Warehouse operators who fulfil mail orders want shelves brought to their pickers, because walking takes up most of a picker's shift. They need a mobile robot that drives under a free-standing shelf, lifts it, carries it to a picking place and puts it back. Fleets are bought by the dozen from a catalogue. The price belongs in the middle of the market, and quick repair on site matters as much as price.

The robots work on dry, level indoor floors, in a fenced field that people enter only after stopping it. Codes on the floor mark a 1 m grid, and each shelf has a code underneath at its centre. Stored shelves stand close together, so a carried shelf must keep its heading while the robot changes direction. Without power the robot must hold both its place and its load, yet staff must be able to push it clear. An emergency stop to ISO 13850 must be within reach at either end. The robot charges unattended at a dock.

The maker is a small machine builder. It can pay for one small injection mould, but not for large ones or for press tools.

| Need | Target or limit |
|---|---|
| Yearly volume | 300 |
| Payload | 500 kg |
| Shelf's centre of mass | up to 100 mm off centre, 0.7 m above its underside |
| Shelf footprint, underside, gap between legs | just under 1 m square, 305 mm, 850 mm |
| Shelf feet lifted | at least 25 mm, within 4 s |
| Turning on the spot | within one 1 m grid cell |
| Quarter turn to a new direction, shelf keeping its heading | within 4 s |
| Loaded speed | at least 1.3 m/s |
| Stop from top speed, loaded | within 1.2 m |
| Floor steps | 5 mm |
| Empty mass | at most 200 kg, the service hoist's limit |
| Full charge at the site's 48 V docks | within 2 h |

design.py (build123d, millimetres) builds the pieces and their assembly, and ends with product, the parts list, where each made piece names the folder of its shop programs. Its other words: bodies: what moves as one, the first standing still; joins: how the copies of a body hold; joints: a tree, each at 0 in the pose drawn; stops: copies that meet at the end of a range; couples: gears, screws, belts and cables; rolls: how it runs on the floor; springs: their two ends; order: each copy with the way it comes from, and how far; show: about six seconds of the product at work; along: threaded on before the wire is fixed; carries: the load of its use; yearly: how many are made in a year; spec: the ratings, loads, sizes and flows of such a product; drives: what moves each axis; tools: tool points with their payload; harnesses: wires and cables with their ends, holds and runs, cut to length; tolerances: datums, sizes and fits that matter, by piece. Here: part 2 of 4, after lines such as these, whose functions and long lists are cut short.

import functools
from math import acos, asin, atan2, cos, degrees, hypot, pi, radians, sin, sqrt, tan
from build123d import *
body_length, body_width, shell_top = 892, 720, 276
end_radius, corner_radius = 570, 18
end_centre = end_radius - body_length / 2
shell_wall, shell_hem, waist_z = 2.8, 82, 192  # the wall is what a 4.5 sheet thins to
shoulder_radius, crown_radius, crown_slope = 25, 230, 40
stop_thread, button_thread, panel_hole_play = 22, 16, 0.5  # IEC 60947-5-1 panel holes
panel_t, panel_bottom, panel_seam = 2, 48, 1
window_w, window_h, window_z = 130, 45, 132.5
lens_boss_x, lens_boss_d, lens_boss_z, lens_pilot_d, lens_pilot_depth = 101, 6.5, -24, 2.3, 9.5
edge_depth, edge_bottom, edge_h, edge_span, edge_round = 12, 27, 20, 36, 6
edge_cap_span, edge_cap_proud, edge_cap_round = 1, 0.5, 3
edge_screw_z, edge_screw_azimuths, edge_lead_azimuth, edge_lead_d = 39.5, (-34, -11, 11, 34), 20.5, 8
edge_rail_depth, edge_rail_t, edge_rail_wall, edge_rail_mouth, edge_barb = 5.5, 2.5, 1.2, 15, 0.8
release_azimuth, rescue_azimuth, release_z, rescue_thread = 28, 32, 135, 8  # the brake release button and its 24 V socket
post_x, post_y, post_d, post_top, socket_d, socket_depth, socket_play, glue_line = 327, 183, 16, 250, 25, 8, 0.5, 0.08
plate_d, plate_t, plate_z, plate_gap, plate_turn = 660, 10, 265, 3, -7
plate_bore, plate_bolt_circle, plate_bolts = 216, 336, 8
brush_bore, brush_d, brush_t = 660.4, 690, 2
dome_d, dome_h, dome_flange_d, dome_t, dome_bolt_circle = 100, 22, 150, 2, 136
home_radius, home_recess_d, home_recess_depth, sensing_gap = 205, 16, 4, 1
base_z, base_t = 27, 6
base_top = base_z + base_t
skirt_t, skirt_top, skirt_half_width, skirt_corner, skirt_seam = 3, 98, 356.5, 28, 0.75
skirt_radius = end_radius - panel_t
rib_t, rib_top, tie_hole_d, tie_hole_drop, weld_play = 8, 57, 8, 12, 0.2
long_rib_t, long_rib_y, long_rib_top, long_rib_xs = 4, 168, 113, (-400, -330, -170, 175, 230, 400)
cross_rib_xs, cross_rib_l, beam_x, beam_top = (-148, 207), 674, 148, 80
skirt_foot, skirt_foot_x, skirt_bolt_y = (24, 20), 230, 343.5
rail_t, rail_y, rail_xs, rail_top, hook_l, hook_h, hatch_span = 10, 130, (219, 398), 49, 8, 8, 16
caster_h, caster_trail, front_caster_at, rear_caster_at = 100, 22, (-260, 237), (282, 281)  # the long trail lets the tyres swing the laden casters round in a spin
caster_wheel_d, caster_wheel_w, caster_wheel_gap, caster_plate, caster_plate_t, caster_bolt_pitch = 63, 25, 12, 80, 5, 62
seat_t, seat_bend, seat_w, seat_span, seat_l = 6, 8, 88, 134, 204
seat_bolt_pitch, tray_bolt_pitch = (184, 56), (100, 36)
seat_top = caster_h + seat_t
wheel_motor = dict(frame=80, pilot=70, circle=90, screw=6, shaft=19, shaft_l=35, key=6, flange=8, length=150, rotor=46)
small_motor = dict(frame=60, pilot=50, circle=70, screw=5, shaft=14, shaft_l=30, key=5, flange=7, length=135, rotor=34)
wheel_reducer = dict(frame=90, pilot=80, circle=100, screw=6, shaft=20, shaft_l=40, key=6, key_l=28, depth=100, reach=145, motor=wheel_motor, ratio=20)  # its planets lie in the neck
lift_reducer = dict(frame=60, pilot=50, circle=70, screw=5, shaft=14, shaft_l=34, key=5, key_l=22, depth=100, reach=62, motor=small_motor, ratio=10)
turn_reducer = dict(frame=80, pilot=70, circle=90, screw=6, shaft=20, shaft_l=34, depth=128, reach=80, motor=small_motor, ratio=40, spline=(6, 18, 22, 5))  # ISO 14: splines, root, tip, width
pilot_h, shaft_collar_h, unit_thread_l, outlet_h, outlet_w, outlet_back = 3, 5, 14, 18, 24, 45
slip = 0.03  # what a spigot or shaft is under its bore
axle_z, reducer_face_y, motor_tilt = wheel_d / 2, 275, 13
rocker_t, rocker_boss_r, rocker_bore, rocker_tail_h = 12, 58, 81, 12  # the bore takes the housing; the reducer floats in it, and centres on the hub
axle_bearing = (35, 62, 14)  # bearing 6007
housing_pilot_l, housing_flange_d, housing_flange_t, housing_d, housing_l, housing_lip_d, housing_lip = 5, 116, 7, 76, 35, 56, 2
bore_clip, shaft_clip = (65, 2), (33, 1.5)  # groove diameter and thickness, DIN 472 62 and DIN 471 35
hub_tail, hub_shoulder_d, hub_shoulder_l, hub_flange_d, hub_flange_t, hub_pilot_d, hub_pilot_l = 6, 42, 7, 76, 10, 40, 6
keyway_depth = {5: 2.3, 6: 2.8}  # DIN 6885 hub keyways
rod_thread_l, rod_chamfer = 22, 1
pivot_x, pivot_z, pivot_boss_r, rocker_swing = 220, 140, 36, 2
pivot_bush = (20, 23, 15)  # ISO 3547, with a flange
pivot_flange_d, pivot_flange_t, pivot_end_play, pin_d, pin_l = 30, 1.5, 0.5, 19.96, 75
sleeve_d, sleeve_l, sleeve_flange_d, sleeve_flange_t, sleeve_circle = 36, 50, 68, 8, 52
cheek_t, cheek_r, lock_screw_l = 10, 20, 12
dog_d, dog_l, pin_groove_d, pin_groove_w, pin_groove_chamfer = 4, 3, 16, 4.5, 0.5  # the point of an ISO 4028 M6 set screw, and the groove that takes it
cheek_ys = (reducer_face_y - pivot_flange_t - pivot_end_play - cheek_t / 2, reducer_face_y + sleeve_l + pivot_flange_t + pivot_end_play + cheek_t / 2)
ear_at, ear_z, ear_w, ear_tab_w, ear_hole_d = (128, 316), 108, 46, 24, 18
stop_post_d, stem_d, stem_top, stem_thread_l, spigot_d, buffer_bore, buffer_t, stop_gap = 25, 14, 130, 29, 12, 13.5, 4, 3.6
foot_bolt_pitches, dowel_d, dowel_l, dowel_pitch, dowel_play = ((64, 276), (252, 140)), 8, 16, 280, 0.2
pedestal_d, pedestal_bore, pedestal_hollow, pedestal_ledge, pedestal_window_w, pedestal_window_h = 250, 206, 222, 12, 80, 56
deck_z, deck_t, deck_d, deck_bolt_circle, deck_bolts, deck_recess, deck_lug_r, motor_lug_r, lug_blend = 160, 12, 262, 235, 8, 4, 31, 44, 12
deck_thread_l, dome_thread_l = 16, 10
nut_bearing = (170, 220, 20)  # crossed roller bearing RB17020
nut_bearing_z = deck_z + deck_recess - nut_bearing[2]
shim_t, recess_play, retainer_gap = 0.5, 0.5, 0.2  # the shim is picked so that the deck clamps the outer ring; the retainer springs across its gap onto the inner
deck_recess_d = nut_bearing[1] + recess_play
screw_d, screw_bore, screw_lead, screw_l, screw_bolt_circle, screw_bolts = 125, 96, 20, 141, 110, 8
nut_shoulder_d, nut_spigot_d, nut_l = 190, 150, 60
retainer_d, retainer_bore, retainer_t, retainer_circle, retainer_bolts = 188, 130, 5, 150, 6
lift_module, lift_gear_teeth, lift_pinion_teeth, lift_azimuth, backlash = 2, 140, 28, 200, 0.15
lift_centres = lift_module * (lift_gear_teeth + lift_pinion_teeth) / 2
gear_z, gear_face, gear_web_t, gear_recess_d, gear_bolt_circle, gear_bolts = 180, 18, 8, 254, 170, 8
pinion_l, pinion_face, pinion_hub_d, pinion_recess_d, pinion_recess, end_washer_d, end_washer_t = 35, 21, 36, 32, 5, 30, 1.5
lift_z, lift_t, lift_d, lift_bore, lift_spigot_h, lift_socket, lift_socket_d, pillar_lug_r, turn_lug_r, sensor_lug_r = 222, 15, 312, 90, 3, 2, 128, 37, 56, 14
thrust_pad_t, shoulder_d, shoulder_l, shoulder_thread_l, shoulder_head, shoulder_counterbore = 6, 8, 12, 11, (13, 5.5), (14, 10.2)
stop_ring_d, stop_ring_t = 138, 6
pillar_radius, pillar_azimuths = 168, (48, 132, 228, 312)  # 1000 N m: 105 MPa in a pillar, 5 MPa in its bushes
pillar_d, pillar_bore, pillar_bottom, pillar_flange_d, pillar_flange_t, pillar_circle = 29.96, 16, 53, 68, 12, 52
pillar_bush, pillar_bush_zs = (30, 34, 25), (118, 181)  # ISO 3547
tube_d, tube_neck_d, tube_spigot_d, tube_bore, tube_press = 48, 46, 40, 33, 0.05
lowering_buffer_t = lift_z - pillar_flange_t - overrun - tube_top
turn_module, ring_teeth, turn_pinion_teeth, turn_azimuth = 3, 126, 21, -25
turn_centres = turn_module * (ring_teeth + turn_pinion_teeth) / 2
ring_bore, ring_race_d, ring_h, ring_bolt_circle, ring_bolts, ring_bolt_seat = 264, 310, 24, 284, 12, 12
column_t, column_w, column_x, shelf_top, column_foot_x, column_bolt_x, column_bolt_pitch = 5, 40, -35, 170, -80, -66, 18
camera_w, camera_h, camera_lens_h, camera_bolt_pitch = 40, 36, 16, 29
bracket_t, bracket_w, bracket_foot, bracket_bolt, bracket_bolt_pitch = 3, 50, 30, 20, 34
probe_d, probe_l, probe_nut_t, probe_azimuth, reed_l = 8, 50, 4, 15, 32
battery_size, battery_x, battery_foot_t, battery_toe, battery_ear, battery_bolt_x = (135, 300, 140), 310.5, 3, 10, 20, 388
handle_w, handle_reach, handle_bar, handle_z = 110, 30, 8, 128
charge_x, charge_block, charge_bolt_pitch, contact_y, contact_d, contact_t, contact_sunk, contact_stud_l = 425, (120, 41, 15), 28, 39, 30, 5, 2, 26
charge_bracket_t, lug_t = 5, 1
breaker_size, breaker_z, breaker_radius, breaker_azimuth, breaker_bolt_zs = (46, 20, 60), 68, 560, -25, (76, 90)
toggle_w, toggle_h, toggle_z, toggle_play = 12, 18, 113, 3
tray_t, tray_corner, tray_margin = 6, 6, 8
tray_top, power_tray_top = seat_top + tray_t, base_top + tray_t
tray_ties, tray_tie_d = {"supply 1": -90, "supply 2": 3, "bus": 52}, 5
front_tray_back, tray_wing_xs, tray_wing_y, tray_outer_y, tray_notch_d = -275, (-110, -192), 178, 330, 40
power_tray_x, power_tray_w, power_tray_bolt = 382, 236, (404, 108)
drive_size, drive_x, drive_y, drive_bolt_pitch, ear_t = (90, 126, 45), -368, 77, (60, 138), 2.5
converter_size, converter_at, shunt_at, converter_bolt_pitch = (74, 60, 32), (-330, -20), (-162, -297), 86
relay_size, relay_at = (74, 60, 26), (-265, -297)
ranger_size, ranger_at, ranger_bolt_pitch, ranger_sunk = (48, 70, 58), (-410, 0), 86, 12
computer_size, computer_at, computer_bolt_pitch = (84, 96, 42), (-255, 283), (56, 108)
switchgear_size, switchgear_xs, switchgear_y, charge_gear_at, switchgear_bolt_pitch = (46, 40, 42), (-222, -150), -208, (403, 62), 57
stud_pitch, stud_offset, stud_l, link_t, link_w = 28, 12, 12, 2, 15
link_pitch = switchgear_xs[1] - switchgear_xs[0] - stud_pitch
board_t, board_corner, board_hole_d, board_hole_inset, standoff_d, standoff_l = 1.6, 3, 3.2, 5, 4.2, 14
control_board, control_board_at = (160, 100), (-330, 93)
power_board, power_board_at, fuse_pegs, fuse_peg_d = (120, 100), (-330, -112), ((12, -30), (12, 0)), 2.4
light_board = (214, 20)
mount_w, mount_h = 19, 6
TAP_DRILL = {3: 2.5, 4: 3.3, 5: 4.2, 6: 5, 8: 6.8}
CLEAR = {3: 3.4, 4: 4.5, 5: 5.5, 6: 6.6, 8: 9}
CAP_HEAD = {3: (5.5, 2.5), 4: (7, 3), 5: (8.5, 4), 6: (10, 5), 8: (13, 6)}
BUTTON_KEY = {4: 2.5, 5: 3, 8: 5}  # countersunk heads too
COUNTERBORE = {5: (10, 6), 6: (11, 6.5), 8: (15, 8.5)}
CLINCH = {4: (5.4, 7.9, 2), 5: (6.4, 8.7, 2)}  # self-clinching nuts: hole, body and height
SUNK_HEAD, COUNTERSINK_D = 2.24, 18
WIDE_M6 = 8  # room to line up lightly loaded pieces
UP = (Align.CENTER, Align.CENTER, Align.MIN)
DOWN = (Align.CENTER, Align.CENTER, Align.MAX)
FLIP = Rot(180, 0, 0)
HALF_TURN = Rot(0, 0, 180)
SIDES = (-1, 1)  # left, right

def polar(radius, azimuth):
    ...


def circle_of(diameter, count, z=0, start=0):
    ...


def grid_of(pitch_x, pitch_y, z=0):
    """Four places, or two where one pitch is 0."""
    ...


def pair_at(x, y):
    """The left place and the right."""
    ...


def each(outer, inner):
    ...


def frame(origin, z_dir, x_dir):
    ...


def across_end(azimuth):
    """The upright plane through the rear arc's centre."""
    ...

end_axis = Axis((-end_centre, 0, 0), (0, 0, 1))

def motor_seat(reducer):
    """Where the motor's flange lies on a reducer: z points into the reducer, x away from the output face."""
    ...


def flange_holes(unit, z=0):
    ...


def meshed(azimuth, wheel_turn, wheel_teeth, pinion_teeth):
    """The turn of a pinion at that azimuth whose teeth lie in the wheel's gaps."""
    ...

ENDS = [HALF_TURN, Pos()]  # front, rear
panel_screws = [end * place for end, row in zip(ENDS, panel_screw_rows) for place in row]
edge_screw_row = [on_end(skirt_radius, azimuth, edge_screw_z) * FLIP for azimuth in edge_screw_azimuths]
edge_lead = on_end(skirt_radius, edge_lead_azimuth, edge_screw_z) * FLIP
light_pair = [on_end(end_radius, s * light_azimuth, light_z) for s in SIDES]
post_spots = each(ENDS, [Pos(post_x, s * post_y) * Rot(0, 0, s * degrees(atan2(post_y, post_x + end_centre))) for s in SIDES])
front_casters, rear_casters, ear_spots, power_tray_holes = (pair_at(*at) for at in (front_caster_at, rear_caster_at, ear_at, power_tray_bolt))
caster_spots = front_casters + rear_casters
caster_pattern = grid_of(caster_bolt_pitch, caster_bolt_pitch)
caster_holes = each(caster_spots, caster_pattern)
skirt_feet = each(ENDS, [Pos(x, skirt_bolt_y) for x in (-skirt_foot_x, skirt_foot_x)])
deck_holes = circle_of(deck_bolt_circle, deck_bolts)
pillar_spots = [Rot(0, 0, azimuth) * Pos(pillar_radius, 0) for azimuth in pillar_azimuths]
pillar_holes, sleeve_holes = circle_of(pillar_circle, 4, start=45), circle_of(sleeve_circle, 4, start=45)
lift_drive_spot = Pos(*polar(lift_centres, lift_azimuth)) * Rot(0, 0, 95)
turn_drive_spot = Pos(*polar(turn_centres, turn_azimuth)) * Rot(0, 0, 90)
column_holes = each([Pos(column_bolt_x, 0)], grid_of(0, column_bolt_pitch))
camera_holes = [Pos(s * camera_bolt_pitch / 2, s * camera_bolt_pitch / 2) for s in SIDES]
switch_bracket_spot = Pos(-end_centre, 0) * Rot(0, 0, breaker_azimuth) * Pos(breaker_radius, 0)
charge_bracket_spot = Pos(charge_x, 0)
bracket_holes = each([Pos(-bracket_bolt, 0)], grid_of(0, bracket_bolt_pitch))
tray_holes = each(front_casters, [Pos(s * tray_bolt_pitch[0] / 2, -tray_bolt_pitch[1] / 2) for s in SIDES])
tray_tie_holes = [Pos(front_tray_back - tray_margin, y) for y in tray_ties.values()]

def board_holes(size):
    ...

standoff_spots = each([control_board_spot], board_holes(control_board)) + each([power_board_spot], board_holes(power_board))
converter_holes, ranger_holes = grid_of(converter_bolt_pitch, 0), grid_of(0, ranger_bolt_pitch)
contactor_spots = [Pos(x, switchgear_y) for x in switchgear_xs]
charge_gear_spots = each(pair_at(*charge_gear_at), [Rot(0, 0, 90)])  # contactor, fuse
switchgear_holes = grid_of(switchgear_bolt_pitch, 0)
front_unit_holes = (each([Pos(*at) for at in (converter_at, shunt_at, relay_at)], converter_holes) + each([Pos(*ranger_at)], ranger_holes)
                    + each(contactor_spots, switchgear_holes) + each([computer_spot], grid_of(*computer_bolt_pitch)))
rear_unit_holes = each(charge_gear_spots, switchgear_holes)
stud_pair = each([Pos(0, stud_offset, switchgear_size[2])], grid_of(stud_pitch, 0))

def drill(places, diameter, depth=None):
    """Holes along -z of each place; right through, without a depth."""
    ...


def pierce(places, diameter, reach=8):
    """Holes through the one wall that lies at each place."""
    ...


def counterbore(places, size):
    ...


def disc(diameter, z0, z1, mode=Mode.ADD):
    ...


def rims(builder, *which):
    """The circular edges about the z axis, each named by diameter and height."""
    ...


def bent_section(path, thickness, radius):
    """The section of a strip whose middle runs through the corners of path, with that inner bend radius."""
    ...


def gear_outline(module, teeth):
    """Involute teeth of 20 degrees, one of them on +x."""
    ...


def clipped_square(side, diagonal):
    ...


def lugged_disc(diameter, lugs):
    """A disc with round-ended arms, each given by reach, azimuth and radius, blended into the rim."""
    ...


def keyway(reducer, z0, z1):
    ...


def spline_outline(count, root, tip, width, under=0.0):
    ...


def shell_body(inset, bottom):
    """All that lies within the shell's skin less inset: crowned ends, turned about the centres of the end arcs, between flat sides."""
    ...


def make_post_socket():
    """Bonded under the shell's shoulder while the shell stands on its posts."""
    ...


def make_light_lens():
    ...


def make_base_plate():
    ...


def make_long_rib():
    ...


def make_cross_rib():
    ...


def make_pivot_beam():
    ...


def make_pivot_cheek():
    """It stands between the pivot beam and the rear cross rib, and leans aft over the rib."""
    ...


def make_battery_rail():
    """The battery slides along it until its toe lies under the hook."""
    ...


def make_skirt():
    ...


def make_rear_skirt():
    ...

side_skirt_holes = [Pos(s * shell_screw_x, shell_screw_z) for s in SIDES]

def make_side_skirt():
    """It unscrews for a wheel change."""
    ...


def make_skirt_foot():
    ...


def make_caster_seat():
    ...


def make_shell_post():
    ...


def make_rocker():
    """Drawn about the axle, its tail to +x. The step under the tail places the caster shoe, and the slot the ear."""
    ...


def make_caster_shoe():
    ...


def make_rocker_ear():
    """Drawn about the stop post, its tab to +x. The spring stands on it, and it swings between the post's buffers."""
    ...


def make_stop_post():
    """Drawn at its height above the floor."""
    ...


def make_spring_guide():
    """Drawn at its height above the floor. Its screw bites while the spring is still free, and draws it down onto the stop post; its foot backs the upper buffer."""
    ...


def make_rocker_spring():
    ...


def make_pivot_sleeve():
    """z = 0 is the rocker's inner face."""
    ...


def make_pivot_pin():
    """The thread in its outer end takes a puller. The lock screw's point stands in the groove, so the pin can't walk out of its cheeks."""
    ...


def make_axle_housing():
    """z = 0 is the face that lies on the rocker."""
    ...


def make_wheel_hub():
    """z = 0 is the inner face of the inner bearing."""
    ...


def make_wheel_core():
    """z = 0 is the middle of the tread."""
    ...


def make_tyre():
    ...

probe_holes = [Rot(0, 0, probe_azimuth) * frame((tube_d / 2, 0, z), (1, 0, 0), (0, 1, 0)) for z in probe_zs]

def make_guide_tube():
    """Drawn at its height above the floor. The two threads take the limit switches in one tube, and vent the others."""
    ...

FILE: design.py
def make_lift_pillar():
    """z = 0 is the face that lies under the carrier."""
    with BuildPart() as pillar:
        disc(pillar_flange_d, -pillar_flange_t, 0)
        disc(pillar_d, pillar_bottom - lift_z, 0)
        Hole(pillar_bore / 2)
        chamfer(rims(pillar, (pillar_d, pillar_bottom - lift_z), (pillar_flange_d, 0)), rod_chamfer)
        drill(pillar_holes, 8)
    return pillar.part


def make_deck():
    lugs = [(pillar_radius, azimuth, deck_lug_r) for azimuth in pillar_azimuths] + [(lift_centres, lift_azimuth, motor_lug_r)]
    with BuildPart() as deck:
        extrude(lugged_disc(deck_d, lugs), amount=deck_t, dir=(0, 0, 1))
        Hole(pedestal_bore / 2)
        disc(deck_recess_d, 0, deck_recess + shim_t, Mode.SUBTRACT)
        chamfer(rims(deck, (deck_recess_d, 0)), 0.5)
        for spots, diameter in ((pillar_spots, tube_neck_d), ([lift_drive_spot], lift_reducer["pilot"])):
            with Locations(*each(spots, [FLIP])):
                CounterSinkHole(diameter / 2, diameter / 2 + 0.5, counter_sink_angle=90)
        drill(deck_holes, CLEAR[6])
        drill(each([lift_drive_spot], flange_holes(lift_reducer)), CLEAR[5])
    return deck.part


carrier_lugs = [(pillar_radius, azimuth, pillar_lug_r) for azimuth in pillar_azimuths] + [(turn_centres, turn_azimuth, turn_lug_r), (home_radius, 180, sensor_lug_r)]
screw_holes = circle_of(screw_bolt_circle, screw_bolts, start=180 / screw_bolts)
screw_foot_holes = each(screw_holes, [Pos(0, 0, -screw_l) * FLIP])
ring_holes = circle_of(ring_bolt_circle, ring_bolts)


def make_lift_carrier():
    face, spigot = [Pos(0, 0, lift_t)], [Pos(0, 0, lift_t + lift_spigot_h)]
    with BuildPart() as carrier:
        extrude(lugged_disc(lift_d, carrier_lugs), amount=lift_t, dir=(0, 0, 1))
        counterbore(each(face, each(pillar_spots, pillar_holes)), 8)  # the pillars stand in their bushes when these are drawn tight
        counterbore(each([turn_drive_spot], flange_holes(turn_reducer, lift_t)), turn_reducer["screw"])
        disc(ring_bore - 2 * slip, lift_t, lift_t + lift_spigot_h)
        Hole(lift_bore / 2)
        disc(lift_socket_d, 0, lift_socket, Mode.SUBTRACT)
        chamfer(rims(carrier, (lift_socket_d, 0), (ring_bore - 2 * slip, lift_t + lift_spigot_h)), 0.5)
        with Locations(turn_drive_spot * FLIP):
            CounterSinkHole(turn_reducer["pilot"] / 2, turn_reducer["pilot"] / 2 + 0.5, counter_sink_angle=90)
        drill(screw_holes, CLEAR[8])
        drill(each(spigot, screw_holes), *shoulder_counterbore)
        drill(ring_holes, 8)
        drill([Pos(-home_radius, 0)], probe_d)  # M8 x 1
        drill(circle_of(dome_bolt_circle, 4), TAP_DRILL[4])
        drill(each(spigot, circle_of(dome_bolt_circle, 4)), 4, dome_thread_l)
    return carrier.part


def screw_ring(bore, diameter, thickness, hole_d):
    with BuildPart() as ring:
        disc(diameter, 0, thickness)
        Hole(bore / 2)
        drill(screw_holes, hole_d)
    return ring.part


def make_thrust_pad():
    return screw_ring(lift_bore, lift_socket_d - 1, thrust_pad_t, shoulder_d)


def make_stop_collar():
    """On the screw's lower end; at the top of the stroke it meets the nut's retainer."""
    return screw_ring(screw_bore, stop_ring_d, stop_ring_t, CLEAR[6])


def make_bearing_retainer():
    with BuildPart() as retainer:
        disc(retainer_d, 0, retainer_t)
        Hole(retainer_bore / 2)
        drill(circle_of(retainer_circle, retainer_bolts), CLEAR[5])
    return retainer.part


def make_bearing_shim():
    with BuildPart() as shim:
        disc(nut_bearing[1] - 0.5, 0, shim_t)
        Hole(pedestal_bore / 2)
    return shim.part


def lift_gear_blank():
    with BuildPart() as blank:
        disc(lift_module * (lift_gear_teeth + 2), 0, gear_face)
        disc(gear_recess_d, gear_web_t, gear_face, Mode.SUBTRACT)
        Hole(nut_spigot_d / 2)
        chamfer(rims(blank, (nut_spigot_d, 0), (gear_recess_d, gear_face)), 0.8)
    return blank.part


def make_lift_gear():
    blank = lift_gear_blank()
    with BuildPart() as gear:
        add(blank)
        extrude(gear_outline(lift_module, lift_gear_teeth), amount=gear_face, dir=(0, 0, 1), mode=Mode.INTERSECT)
        drill(circle_of(gear_bolt_circle, gear_bolts), CLEAR[6])
    return gear.part


def pinion_blank(module, teeth, bore):
    with BuildPart() as blank:
        disc(pinion_hub_d, 0, pinion_l - pinion_face)
        disc(module * (teeth + 2), pinion_l - pinion_face, pinion_l)
        Hole(bore / 2)
        disc(pinion_recess_d, pinion_l - pinion_recess, pinion_l, Mode.SUBTRACT)
        chamfer(rims(blank, (pinion_hub_d, 0), (bore, 0), (pinion_recess_d, pinion_l)), 0.5)
    return blank.part


def make_lift_pinion():
    blank = pinion_blank(lift_module, lift_pinion_teeth, lift_reducer["shaft"])
    with BuildPart() as wheel:
        add(blank)
        extrude(gear_outline(lift_module, lift_pinion_teeth), amount=pinion_l, dir=(0, 0, 1), mode=Mode.INTERSECT)
        keyway(lift_reducer, 0, pinion_l)
    return wheel.part


def make_turn_pinion():
    """Splined: 30 MPa on the flanks at 60 N m."""
    blank = pinion_blank(turn_module, turn_pinion_teeth, turn_reducer["spline"][1])
    with BuildPart() as wheel:
        add(blank)
        extrude(gear_outline(turn_module, turn_pinion_teeth), amount=pinion_l, dir=(0, 0, 1), mode=Mode.INTERSECT)
        extrude(spline_outline(*turn_reducer["spline"]), amount=pinion_l, dir=(0, 0, 1), mode=Mode.SUBTRACT)
    return wheel.part


# ======== Brackets, trays and boards
shelf_rise = shelf_top - base_top - column_t / 2
column_path = [(column_foot_x, column_t / 2), (column_x - column_t / 2, column_t / 2), (column_x - column_t / 2, shelf_rise), (camera_w / 2, shelf_rise)]
shelf_holes = grid_of(camera_bolt_pitch, camera_bolt_pitch, shelf_top - base_top)


def make_camera_column():
    """The cameras stand back to back on its shelf: the upper unscrews through the dome's opening, the lower through the floor window."""
    with BuildPart() as column:
        extrude(bent_section(column_path, column_t, column_t), amount=column_w / 2, both=True)
        drill(column_holes, CLEAR[5])
        drill(shelf_holes, 4)
    return column.part


def bracket_path(top, thickness):
    return [(-bracket_foot, thickness / 2), (-thickness / 2, thickness / 2), (-thickness / 2, top - base_top)]


def on_back(y, z):
    """On a bracket's back, at that height above the floor."""
    return Pos(0, y, z - base_top) * Rot(0, 90, 0)


def angle_bracket(top, thickness, *holes):
    """Its back lies on x = 0; holes are given by their places and diameter."""
    with BuildPart() as bracket:
        extrude(bent_section(bracket_path(top, thickness), thickness, thickness), amount=bracket_w / 2, both=True)
        drill(bracket_holes, CLEAR[5])
        for places, diameter in holes:
            pierce(places, diameter)
    return bracket.part


breaker_holes = [on_back(0, z) for z in breaker_bolt_zs]


def make_switch_bracket():
    return angle_bracket(skirt_top, bracket_t, (breaker_holes, CLEAR[4]))


charge_bracket_top = window_z + charge_block[1] / 2 - tray_t
charge_block_holes, reed_hole = [on_back(s * charge_bolt_pitch / 2, window_z - tray_t) for s in SIDES], on_back(0, window_z - tray_t)


def make_charge_bracket():
    return angle_bracket(charge_bracket_top, charge_bracket_t, (charge_block_holes, 5), ([reed_hole], probe_d))  # M8 x 1


def make_charge_block():
    contacts = grid_of(2 * contact_y, 0, charge_block[2])
    with BuildPart() as block:
        with BuildSketch():
            RectangleRounded(*charge_block[:2], 4)
        extrude(amount=charge_block[2])
        drill(contacts, contact_d + 0.5, contact_sunk)
        drill(contacts, CLEAR[6])
        Hole(CLEAR[8] / 2)
        counterbore(grid_of(charge_bolt_pitch, 0, charge_block[2]), 5)
    return block.part


def make_charge_contact():
    with BuildPart() as contact:
        disc(contact_d, 0, contact_t)
        disc(6, -contact_stud_l, 0)
        chamfer(rims(contact, (contact_d, contact_t), (6, -contact_stud_l)), 0.8)
    return contact.part


def tray_outline(corners, end):
    """A polygon, cut back to clear the skirt at that end, with round corners."""
    with BuildSketch() as outline:
        Polygon(*corners, align=None)
        with Locations((-end * end_centre, 0)):
            Circle(skirt_radius - tray_margin, mode=Mode.INTERSECT)
        fillet(outline.vertices(), tray_corner)
    return outline.sketch


def make_front_tray():
    left, right = ([(front_tray_back, s * tray_wing_y), (x, s * tray_wing_y), (x, s * tray_outer_y), (-body_length, s * tray_outer_y)] for s, x in zip(SIDES, tray_wing_xs))
    with BuildPart() as tray:
        extrude(tray_outline(right + left[::-1], -1), amount=tray_t, dir=(0, 0, 1))
        with BuildSketch():
            with Locations((ranger_at[0] - ranger_size[0] / 2, 0)):
                RectangleRounded(2 * ranger_size[0] + 2, ranger_size[1] + 2, 2)
            with Locations(HALF_TURN * Pos(-end_centre, 0) * Rot(0, 0, edge_lead_azimuth) * Pos(skirt_radius, 0)):  # the bumper's lead comes up here
                SlotOverall(2.5 * tray_notch_d, tray_notch_d / 2)
        extrude(amount=tray_t, mode=Mode.SUBTRACT)
        drill(tray_holes, CLEAR[6])
        drill(caster_holes[:8], WIDE_M6)  # room for the tips of the caster screws
        drill(post_spots[:2], post_d + 2)
        drill(tray_tie_holes, tray_tie_d)
        drill(front_unit_holes, 4)
        drill(standoff_spots, standoff_d)
    return tray.part


power_tray_threads = {4: rear_unit_holes, 5: each([charge_bracket_spot], bracket_holes)}


def make_power_tray():
    """It carries the charge port, and comes out with it when the battery is changed."""
    with BuildPart() as tray:
        corners = [(power_tray_x, -power_tray_w / 2), (body_length, -power_tray_w / 2), (body_length, power_tray_w / 2), (power_tray_x, power_tray_w / 2)]
        extrude(tray_outline(corners, 1), amount=tray_t, dir=(0, 0, 1))
        drill(power_tray_holes, CLEAR[5])
        for size, places in power_tray_threads.items():
            drill(places, size)
    return tray.part


def make_bus_link():
    with BuildPart() as link:
        with BuildSketch():
            SlotCenterToCenter(link_pitch, link_w)
        extrude(amount=link_t)
        drill(grid_of(link_pitch, 0), CLEAR[6])
    return link.part


def bare_board(size, holes):
    with BuildPart() as board:
        with BuildSketch():
            RectangleRounded(*size, board_corner)
        extrude(amount=board_t)
        drill(holes, board_hole_d)
    return board.part


def make_control_board():
    return bare_board(control_board, board_holes(control_board))


def make_distribution_board():
    blank = bare_board(power_board, board_holes(power_board))
    with BuildPart() as board:
        add(blank)
        drill([Pos(*peg) for peg in fuse_pegs], fuse_peg_d)
    return board.part


def make_light_board():
    return bare_board(light_board, grid_of(2 * lens_boss_x, 0))


# ======== Bought: motors, reducers, bearings and guides
def motor_case(motor):
    """z = 0 is the flange; behind it follow the stator, the brake and the encoder's cap. The leads leave by the box on +x."""
    size, length = motor["frame"], motor["length"]
    with BuildPart() as case:
        extrude(clipped_square(size, 1.33 * size), amount=-(length - 25))
        with Locations(*[Rot(0, 0, 45 + 90 * k) * Pos(motor["circle"] / 2 - motor["screw"] - 0.5, 0, -motor["flange"]) for k in range(4)]):
            Box(size, size, length, align=(Align.MIN, Align.CENTER, Align.MAX), mode=Mode.SUBTRACT)
        disc(size - 6, -length, 25 - length)
        chamfer(rims(case, (size - 6, -length)), 3)
        disc(motor["pilot"] - slip, 0, pilot_h)
        with Locations((size / 2, 0, outlet_back - length)):
            Box(outlet_h, outlet_w - 6, outlet_w, align=(Align.MIN, Align.CENTER, Align.CENTER))
        drill(flange_holes(motor), CLEAR[motor["screw"]], motor["flange"])
        disc(motor["shaft"] + 0.1, 10 - length, pilot_h, Mode.SUBTRACT)
        disc(motor["rotor"] + 1, -70.1, -14.9, Mode.SUBTRACT)
    return case.part


def motor_rotor(motor):
    with BuildPart() as rotor:
        disc(motor["shaft"], 11 - motor["length"], motor["shaft_l"])
        disc(motor["rotor"], -70, -15)
        with Locations((motor["shaft"] / 2, 0, motor["shaft_l"])):
            Box(motor["key"] - 1, motor["key"], motor["shaft_l"] - 8, align=DOWN)
    return rotor.part


def reducer_case(reducer):
    """z = 0 is the output face; the motor comes in along -x."""
    size, motor, seat = reducer["frame"], reducer["motor"], motor_seat(reducer)
    with BuildPart() as case:
        extrude(clipped_square(size, reducer["circle"] + 14), amount=-reducer["depth"])
        extrude(seat * clipped_square(motor["frame"], 1.33 * motor["frame"]), amount=unit_thread_l + 4)
        with Locations(seat):
            Cylinder(motor["frame"] / 2 - 2, reducer["reach"], align=UP)
        disc(reducer["pilot"] - slip, 0, pilot_h)
        disc(reducer["shaft"] + 5.1, 6 - reducer["depth"], pilot_h, Mode.SUBTRACT)
        disc(0.7 * size + 1, -28.1, -17.9, Mode.SUBTRACT)
        drill([seat * FLIP], motor["pilot"], pilot_h + 0.5)
        drill([seat * FLIP], motor["shaft"] + 12.1, motor["shaft_l"] + 4.1)
        drill([seat * FLIP], 12.1, reducer["reach"])
        drill(flange_holes(reducer), reducer["screw"], unit_thread_l)
        drill(each([seat * FLIP], flange_holes(motor)), motor["screw"], unit_thread_l)
    return case.part


def key_place(reducer):
    return frame((reducer["shaft"] / 2 + keyway_depth[reducer["key"]] - 0.3 - reducer["key"], 0, reducer["shaft_l"] - 2 - reducer["key_l"] / 2), (1, 0, 0), (0, 0, 1))


def reducer_output(reducer):
    """The output shaft with its crown wheel, whose teeth aren't drawn."""
    with BuildPart() as shaft:
        disc(reducer["shaft"] + 5, 7 - reducer["depth"], shaft_collar_h)
        disc(0.7 * reducer["frame"], -28, -18)
        if "spline" in reducer:
            extrude(spline_outline(*reducer["spline"], slip), amount=reducer["shaft_l"], dir=(0, 0, 1))
        else:
            disc(reducer["shaft"] - slip, shaft_collar_h, reducer["shaft_l"])
            chamfer(rims(shaft, (reducer["shaft"] - slip, reducer["shaft_l"])), 0.5)
            with BuildSketch(Plane(key_place(reducer))):
                SlotOverall(reducer["key_l"], reducer["key"])
            extrude(amount=reducer["key"], mode=Mode.SUBTRACT)
        drill([Pos(0, 0, reducer["shaft_l"])], 5, unit_thread_l)
    return shaft.part


def reducer_input(reducer):
    """The keyed socket for the motor's shaft, with the input pinion; drawn in the motor's coordinates."""
    motor = reducer["motor"]
    with BuildPart() as socket:
        disc(motor["shaft"] + 12, pilot_h + 1, motor["shaft_l"] + 4)
        disc(12, motor["shaft_l"], reducer["reach"] - reducer["shaft"] / 2 - 3.5)
        disc(motor["shaft"], 0, motor["shaft_l"], Mode.SUBTRACT)
        keyway(motor, 0, motor["shaft_l"])
    return socket.part


def parallel_key(reducer):
    with BuildPart() as key:
        with BuildSketch():
            SlotOverall(reducer["key_l"], reducer["key"])
        extrude(amount=reducer["key"])
    return key.part


def plain_ring(bore, outside, width):
    with BuildPart() as ring:
        disc(outside, 0, width)
        Hole(bore / 2)
    return ring.part


def bearing_ring(bearing, outer):
    bore, outside, width = bearing
    race, seat = (bore + outside) / 2, outside if outer else bore
    with BuildPart() as ring:
        disc(outside if outer else race - 0.1, 0, width)
        Hole((race if outer else bore) / 2)
        chamfer(rims(ring, (seat, 0), (seat, width)), 1)
    return ring.part


def circlip(bore, outside, thickness):
    with BuildPart() as clip:
        disc(outside, 0, thickness)
        Hole(bore / 2)
        Box(outside, bore / 5, 2 * thickness, align=(Align.MIN, Align.CENTER, Align.MIN), mode=Mode.SUBTRACT)
    return clip.part


def make_pivot_bush():
    """z = 0 is the face under the flange."""
    bore, outside, length = pivot_bush
    with BuildPart() as bush:
        disc(outside, -length, 0)
        disc(pivot_flange_d, 0, pivot_flange_t)
        Hole(bore / 2)
    return bush.part


def make_brush_seal():
    """It sticks under the rim of the shell's opening and sweeps plate and apron; the bristles are drawn solid"""
    with BuildPart() as brush:
        disc(brush_d, waist_z, shell_top)
        disc(brush_bore, waist_z, shell_top, Mode.SUBTRACT)
        add(shell_body(shell_wall, shell_hem - 1), mode=Mode.INTERSECT)
        add(shell_body(shell_wall + brush_t, shell_hem), mode=Mode.SUBTRACT)
    return brush.part


def make_lift_screw():
    """z = 0 is its top; the ball track isn't drawn."""
    with BuildPart() as screw:
        disc(screw_d - 2 * slip, -screw_l, 0)
        Hole(screw_bore / 2)
        chamfer(screw.edges().filter_by(GeomType.CIRCLE), 0.5)
        drill(screw_holes + screw_foot_holes, 6, unit_thread_l + 2)
    return screw.part


nut_seat = gear_z - nut_bearing_z
nut_gear_holes = circle_of(gear_bolt_circle, gear_bolts, nut_seat)
nut_foot_holes = each(circle_of(retainer_circle, retainer_bolts), [FLIP])


def make_lift_nut():
    with BuildPart() as nut:
        disc(nut_bearing[0], retainer_gap, nut_bearing[2])
        disc(nut_shoulder_d, nut_bearing[2], nut_seat)
        disc(nut_spigot_d - slip, nut_seat, nut_l)
        Hole(screw_d / 2)
        chamfer(rims(nut, (nut_bearing[0], retainer_gap), (nut_spigot_d - slip, nut_l)), 1)
        drill(nut_gear_holes, 6, unit_thread_l)
        drill(nut_foot_holes, 5, unit_thread_l)
    return nut.part


def make_slewing_inner_ring():
    with BuildPart() as ring:
        disc(ring_race_d - 0.1, 0, ring_h)
        Hole(ring_bore / 2)
        drill(ring_holes, CLEAR[8])
        drill(each([Pos(0, 0, ring_h)], ring_holes), COUNTERBORE[8][0], ring_h - ring_bolt_seat)
    return ring.part


def make_slewing_gear_ring():
    with BuildPart() as ring:
        extrude(gear_outline(turn_module, ring_teeth), amount=ring_h, dir=(0, 0, 1))
        Hole(ring_race_d / 2)
        drill(circle_of(plate_bolt_circle, plate_bolts), 8)
    return ring.part


caster_race_z, caster_race_d, kingpin_d, caster_axle_d = caster_h - 14, 70, 16, 12


def make_caster_plate():
    with BuildPart() as plate:
        with BuildSketch(Plane.XY.offset(caster_h)):
            RectangleRounded(caster_plate, caster_plate, 8)
        extrude(amount=-caster_plate_t)
        disc(caster_race_d, caster_race_z, caster_h)
        disc(kingpin_d - 0.1, caster_race_z - 6, caster_race_z)
        drill(caster_pattern, CLEAR[6])
    return plate.part


caster_axle = Pos(caster_trail, 0, caster_wheel_d / 2) * Rot(90, 0, 0)


def make_caster_fork():
    with BuildPart() as fork:
        disc(caster_race_d, caster_race_z - 7, caster_race_z)
        with BuildSketch(Plane.XZ):
            Polygon((-24, caster_race_z - 7), (caster_trail - 11, caster_wheel_d / 2 - 8), (caster_trail + 14, caster_wheel_d / 2), (30, caster_race_z - 7), align=None)
            with Locations((caster_trail, caster_wheel_d / 2)):
                Circle(14.5)
        extrude(amount=caster_wheel_gap / 2 - 0.2, both=True)
        drill([Pos(0, 0, caster_race_z)], kingpin_d, 6.5)
        drill([caster_axle], caster_axle_d)
    return fork.part


def make_caster_wheel():
    with BuildPart() as twin:
        disc(caster_wheel_d, caster_wheel_gap / 2, caster_wheel_gap / 2 + caster_wheel_w)
        fillet(twin.edges().filter_by(GeomType.CIRCLE), 3)
        mirror(about=Plane.XY)
        Cylinder(caster_axle_d / 2 - 0.05, caster_wheel_gap + 2 * caster_wheel_w + 4)
    return twin.part


# ======== Bought: electrics
edge_lead_l = 9


def edge_band(start, end, height):
    """Part of a bumper's section, between two distances from the skirt."""
    with BuildSketch() as band:
        with Locations((skirt_radius + start, edge_bottom + edge_h / 2)):
            Rectangle(end - start, height, align=(Align.MIN, Align.CENTER))
    return band.sketch


edge_screw_seats = each(edge_screw_row, [Pos(0, 0, 0.2 - edge_rail_t) * FLIP])


def make_bumper_rail():
    """It is screwed on first, through its open mouth"""
    with BuildPart() as rail:
        with BuildSketch(across_end(-edge_span)):
            add(edge_band(0, edge_rail_depth, edge_h))
            add(edge_band(edge_rail_t, edge_rail_depth - edge_rail_wall, edge_h - 2 * edge_rail_wall), mode=Mode.SUBTRACT)
            add(edge_band(edge_rail_t, edge_rail_depth, edge_rail_mouth), mode=Mode.SUBTRACT)
        revolve(axis=end_axis, revolution_arc=2 * edge_span)
        with Locations(*edge_screw_seats):
            CounterSinkHole(CLEAR[4] / 2, SUNK_HEAD * 4 / 2, 2 * edge_rail_t, counter_sink_angle=90)
        pierce([edge_lead], edge_lead_d + 1)
    return rail.part


def make_contact_edge():
    """A sealed rubber profile whose barbed foot snaps into the rail; its M8 socket stands through rail and skirt."""
    lip = edge_rail_depth - edge_rail_wall
    with BuildPart() as edge:
        with BuildSketch(across_end(-edge_span)) as section:
            add(edge_band(edge_rail_depth, edge_depth, edge_h))
            add(edge_band(lip, edge_rail_depth, edge_rail_mouth))
            add(edge_band(edge_rail_t + 0.3, lip, edge_rail_mouth + 2 * edge_barb))
            fillet(section.vertices().group_by(Axis.X)[-1], edge_round)
            chamfer(section.vertices().group_by(Axis.X)[0], 1)
        revolve(axis=end_axis, revolution_arc=2 * edge_span)
        with Locations(edge_lead * Pos(0, 0, edge_lead_l)):
            Cylinder(edge_lead_d / 2, edge_lead_l + lip, align=DOWN)
    return edge.part


def make_bumper_cap():
    """It seals an end of the profile and covers the rail's."""
    with BuildPart() as cap:
        with BuildSketch(Plane.XZ.rotated((0, 0, -edge_cap_span / 2))) as section:
            add(edge_band(0, edge_depth + edge_cap_proud, edge_h + 2 * edge_cap_proud))
            fillet(section.vertices().group_by(Axis.X)[-1], edge_cap_round)
        revolve(axis=Axis.Z, revolution_arc=edge_cap_span)
    return cap.part


stop_depth, button_depth, rescue_depth, button_thread_l, panel_nut_t = 42, 28, 13, 14, 4


def make_stop_button():
    with BuildPart() as button:
        disc(29, 0, 2)
        disc(18, 2, 6)
        disc(32, 6, 13)
        fillet(rims(button, (32, 13)), 6)
        disc(stop_thread, -button_thread_l, 0)
        disc(stop_thread - 2, -stop_depth, -button_thread_l)
    return button.part


def make_push_button():
    with BuildPart() as button:
        disc(21, 0, 2.5)
        chamfer(rims(button, (21, 2.5)), 1.5)
        disc(13, 2.5, 4.5)
        disc(button_thread, -button_thread_l, 0)
        disc(button_thread - 2, -button_depth, -button_thread_l)
    return button.part


def make_rescue_socket():
    """For a barrel plug 5.5 x 2.1."""
    with BuildPart() as socket:
        disc(10, 0, 2)
        disc(rescue_thread, -8, 0)
        disc(6.5, -rescue_depth, -8)
        drill([Pos(0, 0, 2)], 5.6, 10)
    return socket.part


def make_camera_dome():
    sphere_r = (dome_d ** 2 / 4 + dome_h ** 2) / (2 * dome_h)
    with BuildPart() as dome:
        disc(dome_flange_d, 0, dome_t)
        with Locations((0, 0, dome_h - sphere_r)):
            Sphere(sphere_r + dome_t)
            Sphere(sphere_r, mode=Mode.SUBTRACT)
        split(bisect_by=Plane.XY)
        drill(circle_of(dome_bolt_circle, 4), CLEAR[5])
    return dome.part


def make_camera():
    """It looks along +z through a ring of six lamps; z = 0 is its back."""
    with BuildPart() as camera:
        Box(camera_w, camera_w, camera_h, align=UP)
        fillet(camera.edges().filter_by(Axis.Z), 3)
        disc(18, camera_h, camera_h + camera_lens_h)
        drill([Pos(0, 0, camera_h + camera_lens_h)], 13, 1.5)
        with Locations(*circle_of(28, 6, camera_h)):
            Cylinder(2.5, 5, align=UP)
        drill(camera_holes, CLEAR[4])
    return camera.part


def threaded_switch(length):
    """z = 0 is the sensing face."""
    with BuildPart() as probe:
        disc(probe_d, -length, 0)
        chamfer(probe.edges().filter_by(GeomType.CIRCLE), 0.5)
    return probe.part


def foot_plate(length, width, holes):
    """The flange by which an electric unit is screwed down."""
    Box(length, width, ear_t, align=UP)
    drill(holes, CLEAR[4])


socket_proud = 3
battery_sockets = {"main": (frame((46, -battery_size[1] / 2, 114), (0, -1, 0), (1, 0, 0)), (38, 19)),
                   "charge": (frame((battery_size[0] / 2, 122, 90), (1, 0, 0), (0, 0, 1)), (24, 13)),
                   "signal": (frame((45, battery_size[1] / 2, 70), (0, 1, 0), (1, 0, 0)), (15, 8))}  # place, mouth
battery_holes = pair_at(battery_bolt_x - battery_x, rail_y)


def make_battery():
    """A slide-in pack: two toes in front, two ears and a handle behind."""
    back = battery_size[0] / 2
    with BuildPart() as battery:
        Box(*battery_size, align=UP)
        fillet(battery.edges().filter_by(Axis.X), 4)
        with Locations(*pair_at((battery_ear - battery_toe) / 2, rail_y)):
            Box(battery_size[0] + battery_toe + battery_ear, battery_ear, battery_foot_t, align=UP)
        drill(battery_holes, WIDE_M6)
        with BuildSketch(Plane.XY.offset(handle_z)):
            with Locations((back, 0)):
                RectangleRounded(handle_w + 2 * handle_bar, 2 * (handle_reach + handle_bar), 2 * handle_bar, rotation=90)
                RectangleRounded(handle_w, 2 * handle_reach, handle_bar, rotation=90, mode=Mode.SUBTRACT)
        extrude(amount=handle_bar)
        for place, mouth in battery_sockets.values():
            with Locations(place):
                Box(*mouth, 2 * socket_proud)
    return battery.part


drive_sockets = {"motor a": (-44, 13, (28, 16)), "encoder a": (-44, 33, (19, 9)), "supply": (0, 12, (24, 13)),
                 "bus": (0, 32, (15, 9)), "motor b": (44, 13, (28, 16)), "encoder b": (44, 33, (19, 9))}  # y, z, mouth


def make_servo_drive():
    with BuildPart() as drive:
        foot_plate(drive_size[0], drive_bolt_pitch[1] + 10, grid_of(*drive_bolt_pitch))
        Box(*drive_size, align=UP)
        with Locations((0, 0, drive_size[2])):
            with GridLocations(0, 10, 1, 12):
                Box(drive_size[0], 6, 5, align=DOWN, mode=Mode.SUBTRACT)
        for y, z, mouth in drive_sockets.values():
            with Locations((drive_size[0] / 2, y, z)):
                Box(2 * socket_proud, *mouth)
    return drive.part


def finned_module():
    """The case of the converter, and of the shunt regulator."""
    with BuildPart() as converter:
        foot_plate(converter_bolt_pitch + 10, 20, converter_holes)
        Box(*converter_size, align=UP)
        with Locations((0, 0, converter_size[2])):
            with GridLocations(8, 0, 8, 1):
                Box(5, converter_size[1], 7, align=DOWN, mode=Mode.SUBTRACT)
    return converter.part


relay_sockets = {"relay inputs": (-16, (56, 12)), "relay outputs": (16, (40, 12))}  # y, mouth


def make_safety_relay():
    with BuildPart() as relay:
        foot_plate(converter_bolt_pitch + 10, 20, converter_holes)
        Box(*relay_size, align=UP)
        for y, mouth in relay_sockets.values():
            with Locations((0, y)):
                Box(*mouth, relay_size[2] + socket_proud, align=UP)
    return relay.part


def make_obstacle_sensor():
    top = ranger_size[2] - ranger_sunk
    with BuildPart() as sensor:
        foot_plate(20, ranger_bolt_pitch + 10, ranger_holes)
        with Locations((0, 0, -ranger_sunk)):
            Box(*ranger_size[:2], 22, align=UP)
        disc(ranger_size[0] - 2, 0, top)
        fillet(rims(sensor, (ranger_size[0] - 2, top)), 5)
    return sensor.part


computer_sockets = {"supply": (-38, 20, (12, 9)), "usb 1": (-18, 14, (16, 8)), "usb 2": (-18, 27, (16, 8))}  # y, z, mouth

def make_computer():
    with BuildPart() as computer:
        foot_plate(computer_size[0], computer_bolt_pitch[1] + 10, grid_of(*computer_bolt_pitch))
        Box(*computer_size, align=UP)
        with Locations((0, 0, computer_size[2])):
            with GridLocations(0, 8, 1, 7):
                Box(computer_size[0], 5, 6, align=DOWN, mode=Mode.SUBTRACT)
            with Locations(*grid_of(0, 76)):
                Cone(5, 3.5, 90, align=UP)  # the two aerials
        for y, z, mouth in computer_sockets.values():
            with Locations((-computer_size[0] / 2, y, z)):
                Box(2 * socket_proud, *mouth)
    return computer.part


def switchgear_body():
    """A moulded case with two M6 studs."""
    foot_plate(switchgear_bolt_pitch + 10, 16, switchgear_holes)
    Box(*switchgear_size, align=UP)
    with Locations(*stud_pair):
        Cylinder(3, stud_l, align=UP)


def make_contactor():
    with BuildPart() as contactor:
        switchgear_body()
        with Locations((0, stud_offset / 2, switchgear_size[2])):
            Box(2, 26, stud_l, align=UP)  # the barrier between the poles
    return contactor.part


breaker_threads = each(breaker_holes, [Pos(0, 0, -bracket_t)])


def make_main_switch():
    """In its bracket's coordinates. The wires go into sunk terminals from above and below."""
    with BuildPart() as switch:
        with Locations((-bracket_t, 0, breaker_z - base_top)):
            Box(*breaker_size, align=(Align.MAX, Align.CENTER, Align.MIN))
        with Locations((-bracket_t, 0, toggle_z - base_top)):
            Box(end_radius + 1 - breaker_radius + bracket_t, toggle_w, toggle_h, align=(Align.MIN, Align.CENTER, Align.CENTER))
        drill(breaker_threads, 4, 7)
    return switch.part


def make_stud_cap():
    """z = 0 is the underside of the nut that it grips."""
    with BuildPart() as cap:
        disc(15, 0, stud_l + 2)
        fillet(rims(cap, (15, stud_l + 2)), 3)
        hex_socket(10, stud_l, stud_l)
    return cap.part


def make_charge_fuse():
    with BuildPart() as fuse:
        switchgear_body()
        with Locations((0, -10, switchgear_size[2])):
            Box(30, 9, 14, align=UP)
    return fuse.part


def make_tie_mount():
    """The bundle lies along x on the bridge; the tie passes under it."""
    with BuildPart() as mount:
        Box(mount_w, mount_w, 2, align=UP)
        Box(11, 6, mount_h, align=UP)
        with Locations((0, 0, 2)):
            Box(6, 6, 2.5, align=UP, mode=Mode.SUBTRACT)
    return mount.part


# ======== Bought: fasteners
def hex_socket(across, top, depth):
    extrude(Pos(0, 0, top) * Face(Wire.make_polygon([polar(across / sqrt(3), 60 * k) for k in range(6)])), amount=depth, dir=(0, 0, -1), mode=Mode.SUBTRACT)


@functools.cache
def cap_screw(size, length):
    head_d, key = CAP_HEAD[size]
    with BuildPart() as screw:
        disc(size, -length, 0)
        disc(head_d, 0, size)
        chamfer(rims(screw, (size, -length), (head_d, size)), size / 10)
        hex_socket(key, size, 0.55 * size)
    return screw.part


@functools.cache
def button_screw(size, length):
    with BuildPart() as screw:
        with BuildSketch(Plane.XZ):
            with BuildLine():
                rim, crown = (0.95 * size, 0.08 * size), (0.38 * size, 0.55 * size)
                Polyline(crown, (0, crown[1]), (0, -length), (0.4 * size, -length), (size / 2, 0.1 * size - length), (size / 2, 0), (rim[0], 0), rim)
                RadiusArc(crown, rim, 1.2 * size)
            make_face()
        revolve(axis=Axis.Z)
        hex_socket(BUTTON_KEY[size], 0.55 * size, 0.35 * size)
    return screw.part


@functools.cache
def sunk_screw(size, length):
    with BuildPart() as screw:
        disc(size, -length, 0)
        chamfer(rims(screw, (size, -length)), size / 10)
        Cone(size / 2, SUNK_HEAD * size / 2, (SUNK_HEAD - 1) * size / 2, align=DOWN)
        hex_socket(BUTTON_KEY[size], 0, 0.44 * size)
    return screw.part


def make_shoulder_screw():
    """z = 0 is the shoulder."""
    with BuildPart() as screw:
        disc(6, -shoulder_thread_l, 0)
        disc(shoulder_d, 0, shoulder_l)
        disc(shoulder_head[0], shoulder_l, shoulder_l + shoulder_head[1])
        hex_socket(4, shoulder_l + shoulder_head[1], 3.3)
    return screw.part


def make_lock_screw():
    with BuildPart() as screw:
        disc(6, dog_l - lock_screw_l, 0)
        chamfer(rims(screw, (6, dog_l - lock_screw_l)), 0.6)
        disc(dog_d, -lock_screw_l, dog_l - lock_screw_l)
        hex_socket(3, 0, 4.5)
    return screw.part


def make_dowel():
    with BuildPart() as dowel:
        disc(dowel_d, 0, dowel_l)
        chamfer(dowel.edges().filter_by(GeomType.CIRCLE), 0.8)
    return dowel.part


def make_tapping_screw():
    with BuildPart() as screw:
        disc(5.5, 0, 2.4)
        fillet(rims(screw, (5.5, 2.4)), 1)
        disc(2.9, -7.2, 0)
        with Locations((0, 0, -7.2)):
            Cone(0.3, 1.45, 2.3, align=DOWN)
        with Locations(Pos(0, 0, 2.4), Pos(0, 0, 2.4) * Rot(0, 0, 90)):
            Box(3, 0.7, 1.3, align=DOWN, mode=Mode.SUBTRACT)
    return screw.part


@functools.cache
def clinch_nut(size):
    shank_d, body_d, height = CLINCH[size]
    with BuildPart() as nut:
        disc(body_d, 0, height)
        disc(shank_d, -0.9, 0)
        Hole(size / 2)
    return nut.part


@functools.cache
def hex_nut(size, across, height):
    with BuildPart() as nut:
        with BuildSketch():
            RegularPolygon(across / 2, 6, major_radius=False)
            Circle(size / 2, mode=Mode.SUBTRACT)
        extrude(amount=height)
    return nut.part


# ======== Where the copies stand
def raised(z, places):
    return each([Pos(0, 0, z)], places)


def along(places, z, flipped=False):
    """Each place moved along its own z, and turned over if flipped."""
    return each(places, [Pos(0, 0, z) * FLIP if flipped else Pos(0, 0, z)])


def on_edge(y, thickness):
    """A plate that stands lengthwise, with its middle at y."""
    return Pos(0, y + thickness / 2) * Rot(90, 0, 0)


ACROSS = Rot(0, 0, -90)
rockers = raised(axle_z, [on_edge(s * (reducer_face_y + rocker_t / 2), rocker_t) for s in SIDES])
cheeks = [on_edge(s * y, cheek_t) for s in SIDES for y in cheek_ys]
pivots = [frame((pivot_x, s * reducer_face_y, pivot_z), (0, s, 0), (1, 0, 0)) for s in SIDES]
pin_start = cheek_ys[0] - cheek_t / 2 - reducer_face_y
axles = [frame((0, s * reducer_face_y, axle_z), (0, s, 0), (cos(radians(motor_tilt)), 0, sin(radians(motor_tilt)))) for s in SIDES]
wheel_motors = each(axles, [motor_seat(wheel_reducer)])
tubes = [Pos(spot.position) for spot in pillar_spots]
lift_drive, turn_drive = Pos(0, 0, deck_z) * lift_drive_spot, Pos(0, 0, lift_z) * turn_drive_spot
lift_shaft = Pos(lift_drive.position) * Rot(0, 0, meshed(lift_azimuth, 0, lift_gear_teeth, lift_pinion_teeth))
turn_shaft = Pos(turn_drive.position) * Rot(0, 0, meshed(turn_azimuth, plate_turn, ring_teeth, turn_pinion_teeth))
small_motors = [lift_drive * motor_seat(lift_reducer) * Rot(0, 0, -90), turn_drive * motor_seat(turn_reducer) * Rot(0, 0, -90)]
end_washers = along([lift_shaft, turn_shaft], shaft_collar_h + pinion_l - pinion_recess)
table = Pos(0, 0, plate_z) * Rot(0, 0, plate_turn)
probe_sunk = (tube_d - pillar_bush[0]) / 2 - sensing_gap
limit_probes = along(each(tubes[1:2], probe_holes), -probe_sunk, True)
home_probe = Pos(-home_radius, 0, plate_z - sensing_gap)
charge_place = frame((charge_x, 0, window_z), (1, 0, 0), (0, 1, 0))
charge_studs = each([charge_place], grid_of(2 * contact_y, 0))
dock_switch = charge_place * Pos(0, 0, charge_block[2])
battery_place = Pos(battery_x, 0, rail_top)
breaker_place = Pos(0, 0, base_top) * switch_bracket_spot
switchgear = raised(tray_top, contactor_spots) + raised(power_tray_top, charge_gear_spots)
studs = each(switchgear, stud_pair)
stud_stacks = (2 * lug_t, link_t, link_t, *[lug_t] * 5)  # links and cable lugs under each nut
stud_nuts = [place * Pos(0, 0, stack) for place, stack in zip(studs, stud_stacks)]
lights = each(ENDS, light_pair)
light_boards = along(lights, lens_boss_z - board_t)
side_skirts = each(ENDS, [on_edge(skirt_half_width - skirt_t / 2, skirt_t)])
shell_nuts = along(each(side_skirts, side_skirt_holes), skirt_t)
panel_nuts = along(panel_screws, -panel_t - skirt_t, True)
edge_nuts = along(each(ENDS, edge_screw_row), skirt_t)
edge_caps = each(ENDS, [Pos(-end_centre, 0) * Rot(0, 0, s * (edge_span + edge_cap_span / 2)) for s in SIDES])
stop_nut_af, button_nut_af, thin_nut_af, m6_nut = 27, 19, 13, (6, 10, 5.2)


tie_mounts = {  # what each sticks on, and where
    "turn": ("Base plate-1", Pos(-250, -121, base_top)), "right wheel": ("Base plate-1", Pos(-250, 121, base_top)), "left wheel": ("Base plate-1", Pos(-250, -40, base_top) * Rot(0, 0, -20)),
    "cameras": ("Base plate-1", Pos(-15, 70, base_top) * Rot(0, 0, 70)),
    "home": ("Front tray-1", Pos(-286, 80, seat_top) * Rot(0, 0, 90) * FLIP), "front right": ("Front tray-1", Pos(-396, 140, tray_top) * Rot(0, 0, 90)),
    "front middle": ("Front tray-1", Pos(-376.5, 1.5, tray_top) * Rot(0, 0, 90)), "front left": ("Front tray-1", Pos(-394, -125, tray_top) * Rot(0, 0, 90)),
    "drive bus": ("Front tray-1", Pos(-308, 0, seat_top) * Rot(0, 0, 90) * FLIP),
    "safety": ("Front tray-1", Pos(-335, -235, tray_top) * Rot(0, 0, -25)), "coils": ("Front tray-1", Pos(-262, -252, tray_top)),
    "shunt": ("Front tray-1", Pos(-274, -222, tray_top) * Rot(0, 0, -45)),
    "charge port": ("Charge bracket-1", frame((charge_x - charge_bracket_t, 0, 98), (-1, 0, 0), (0, 1, 0)))}


def under_shoulder(across):
    """Where a panel nut of that size stands when its corners meet the shell's hollow side."""
    return -shell_wall - across ** 2 / (6 * (crown_radius - shell_wall)) - panel_nut_t


def behind_panel(across):
    """The same behind an end panel."""
    return Pos(0, 0, -panel_t - across ** 2 / (6 * skirt_radius) - panel_nut_t)


if __name__ == "__main__":
    long_rib, cheek, battery_rail, stop_post, shell_post = make_long_rib(), make_pivot_cheek(), make_battery_rail(), make_stop_post(), make_shell_post()
    cross_rib, side_skirt, skirt_foot, dowel = make_cross_rib(), make_side_skirt(), make_skirt_foot(), make_dowel()
    caster_seat, caster_top, caster_fork, caster_wheel = make_caster_seat(), make_caster_plate(), make_caster_fork(), make_caster_wheel()
    rocker, caster_shoe, pivot_sleeve, flanged_bush, pivot_pin = make_rocker(), make_caster_shoe(), make_pivot_sleeve(), make_pivot_bush(), make_pivot_pin()
    lock_screw, rocker_buffer = make_lock_screw(), plain_ring(buffer_bore, stop_post_d, buffer_t)
    rocker_ear, rocker_spring, spring_guide = make_rocker_ear(), make_rocker_spring(), make_spring_guide()
    axle_housing, wheel_hub, wheel_core, tyre = make_axle_housing(), make_wheel_hub(), make_wheel_core(), make_tyre()
    guide_tube, lift_pillar, plain_bush, shoulder_screw = make_guide_tube(), make_lift_pillar(), plain_ring(*pillar_bush), make_shoulder_screw()
    lowering_buffer = plain_ring(pillar_bush[1], tube_neck_d, lowering_buffer_t)
    axle_outer, axle_inner = bearing_ring(axle_bearing, True), bearing_ring(axle_bearing, False)
    housing_clip, hub_clip = circlip(housing_lip_d, *bore_clip), circlip(shaft_clip[0], hub_shoulder_d - 1, shaft_clip[1])
    big_case, big_output, big_input, big_key = (part(wheel_reducer) for part in (reducer_case, reducer_output, reducer_input, parallel_key))
    big_stator, big_rotor, small_stator, small_rotor = (part(motor) for motor in (wheel_motor, small_motor) for part in (motor_case, motor_rotor))
    end_washer, module, stud_cap = plain_ring(5.3, end_washer_d, end_washer_t), finned_module(), make_stud_cap()
    camera, probe, servo_drive, contactor = make_camera(), threaded_switch(probe_l), make_servo_drive(), make_contactor()
    charge_contact, standoff, tie_mount = make_charge_contact(), plain_ring(3, standoff_d, standoff_l), make_tie_mount()
    contact_edge, post_socket, light_lens, led_board, tapping_screw = make_contact_edge(), make_post_socket(), make_light_lens(), make_light_board(), make_tapping_screw()
    bumper_rail, bumper_cap, stop_button, push_button = make_bumper_rail(), make_bumper_cap(), make_stop_button(), make_push_button()

    assembly = Compound(children=[
        Pos(0, 0, base_z) * make_base_plate(),  # Base plate-1
        *[on_edge(s * long_rib_y, long_rib_t) * long_rib for s in SIDES],  # Long rib
        *[ACROSS * on_edge(x, rib_t) * cross_rib for x in cross_rib_xs],  # Cross rib
        ACROSS * on_edge(beam_x, rib_t) * make_pivot_beam(),  # Pivot beam-1
        *[p * cheek for p in cheeks],  # Pivot cheek
        *[p * stop_post for p in ear_spots],  # Stop post
        *[on_edge(s * rail_y, rail_t) * battery_rail for s in SIDES],  # Battery rail
        HALF_TURN * make_skirt(),  # Skirt-1
        make_rear_skirt(),  # Rear skirt-1
        *[p * side_skirt for p in side_skirts],  # Side skirt
        *[p * skirt_foot for p in raised(base_top, skirt_feet)],  # Skirt foot
        *[p * cap_screw(6, 12) for p in raised(base_top + base_t, skirt_feet)],  # Skirt screw
        *[p * clinch_nut(4) for p in panel_nuts],  # Panel nut
        *[p * clinch_nut(4) for p in edge_nuts],  # Bumper nut
        *[p * clinch_nut(5) for p in shell_nuts],  # Shell nut
        *[p * bumper_rail for p in ENDS],  # Bumper rail
        *[p * sunk_screw(4, 8) for p in each(ENDS, edge_screw_seats)],  # Bumper screw
        *[p * contact_edge for p in ENDS],  # Bumper edge
        *[p * bumper_cap for p in edge_caps],  # Bumper cap
        *[p * shell_post for p in raised(base_top, post_spots)],  # Shell post
        *[p * sunk_screw(8, 25) for p in along(post_spots, base_z, True)],  # Post screw

        *[p * caster_seat for p in raised(base_top, front_casters)],  # Caster seat
        *[p * cap_screw(6, 12) for p in each(front_casters, grid_of(*seat_bolt_pitch, base_top + seat_t))],  # Seat screw
        *[p * caster_top for p in caster_spots],  # Caster plate
        *[p * caster_fork for p in caster_spots],  # Caster fork
        *[p * caster_axle * caster_wheel for p in caster_spots],  # Caster wheel
        *[p * FLIP * cap_screw(6, 12) for p in raised(caster_h - caster_plate_t, caster_holes)],  # Caster screw

        *[p * rocker for p in rockers],  # Rocker
        *[p * caster_shoe for p in raised(caster_h, rear_casters)],  # Caster shoe
        *[p * Rot(0, 0, -90 * s) * rocker_ear for s, p in zip(SIDES, raised(ear_z, ear_spots))],  # Rocker ear
        *[p * pivot_sleeve for p in pivots],  # Pivot sleeve
        *[p * cap_screw(6, 20) for p in along(each(pivots, sleeve_holes), rocker_t + sleeve_flange_t)],  # Sleeve screw
        *[p * flanged_bush for p in each(pivots, [FLIP, Pos(0, 0, sleeve_l)])],  # Pivot bush
        *[p * pivot_pin for p in along(pivots, pin_start + pin_l, True)],  # Pivot pin
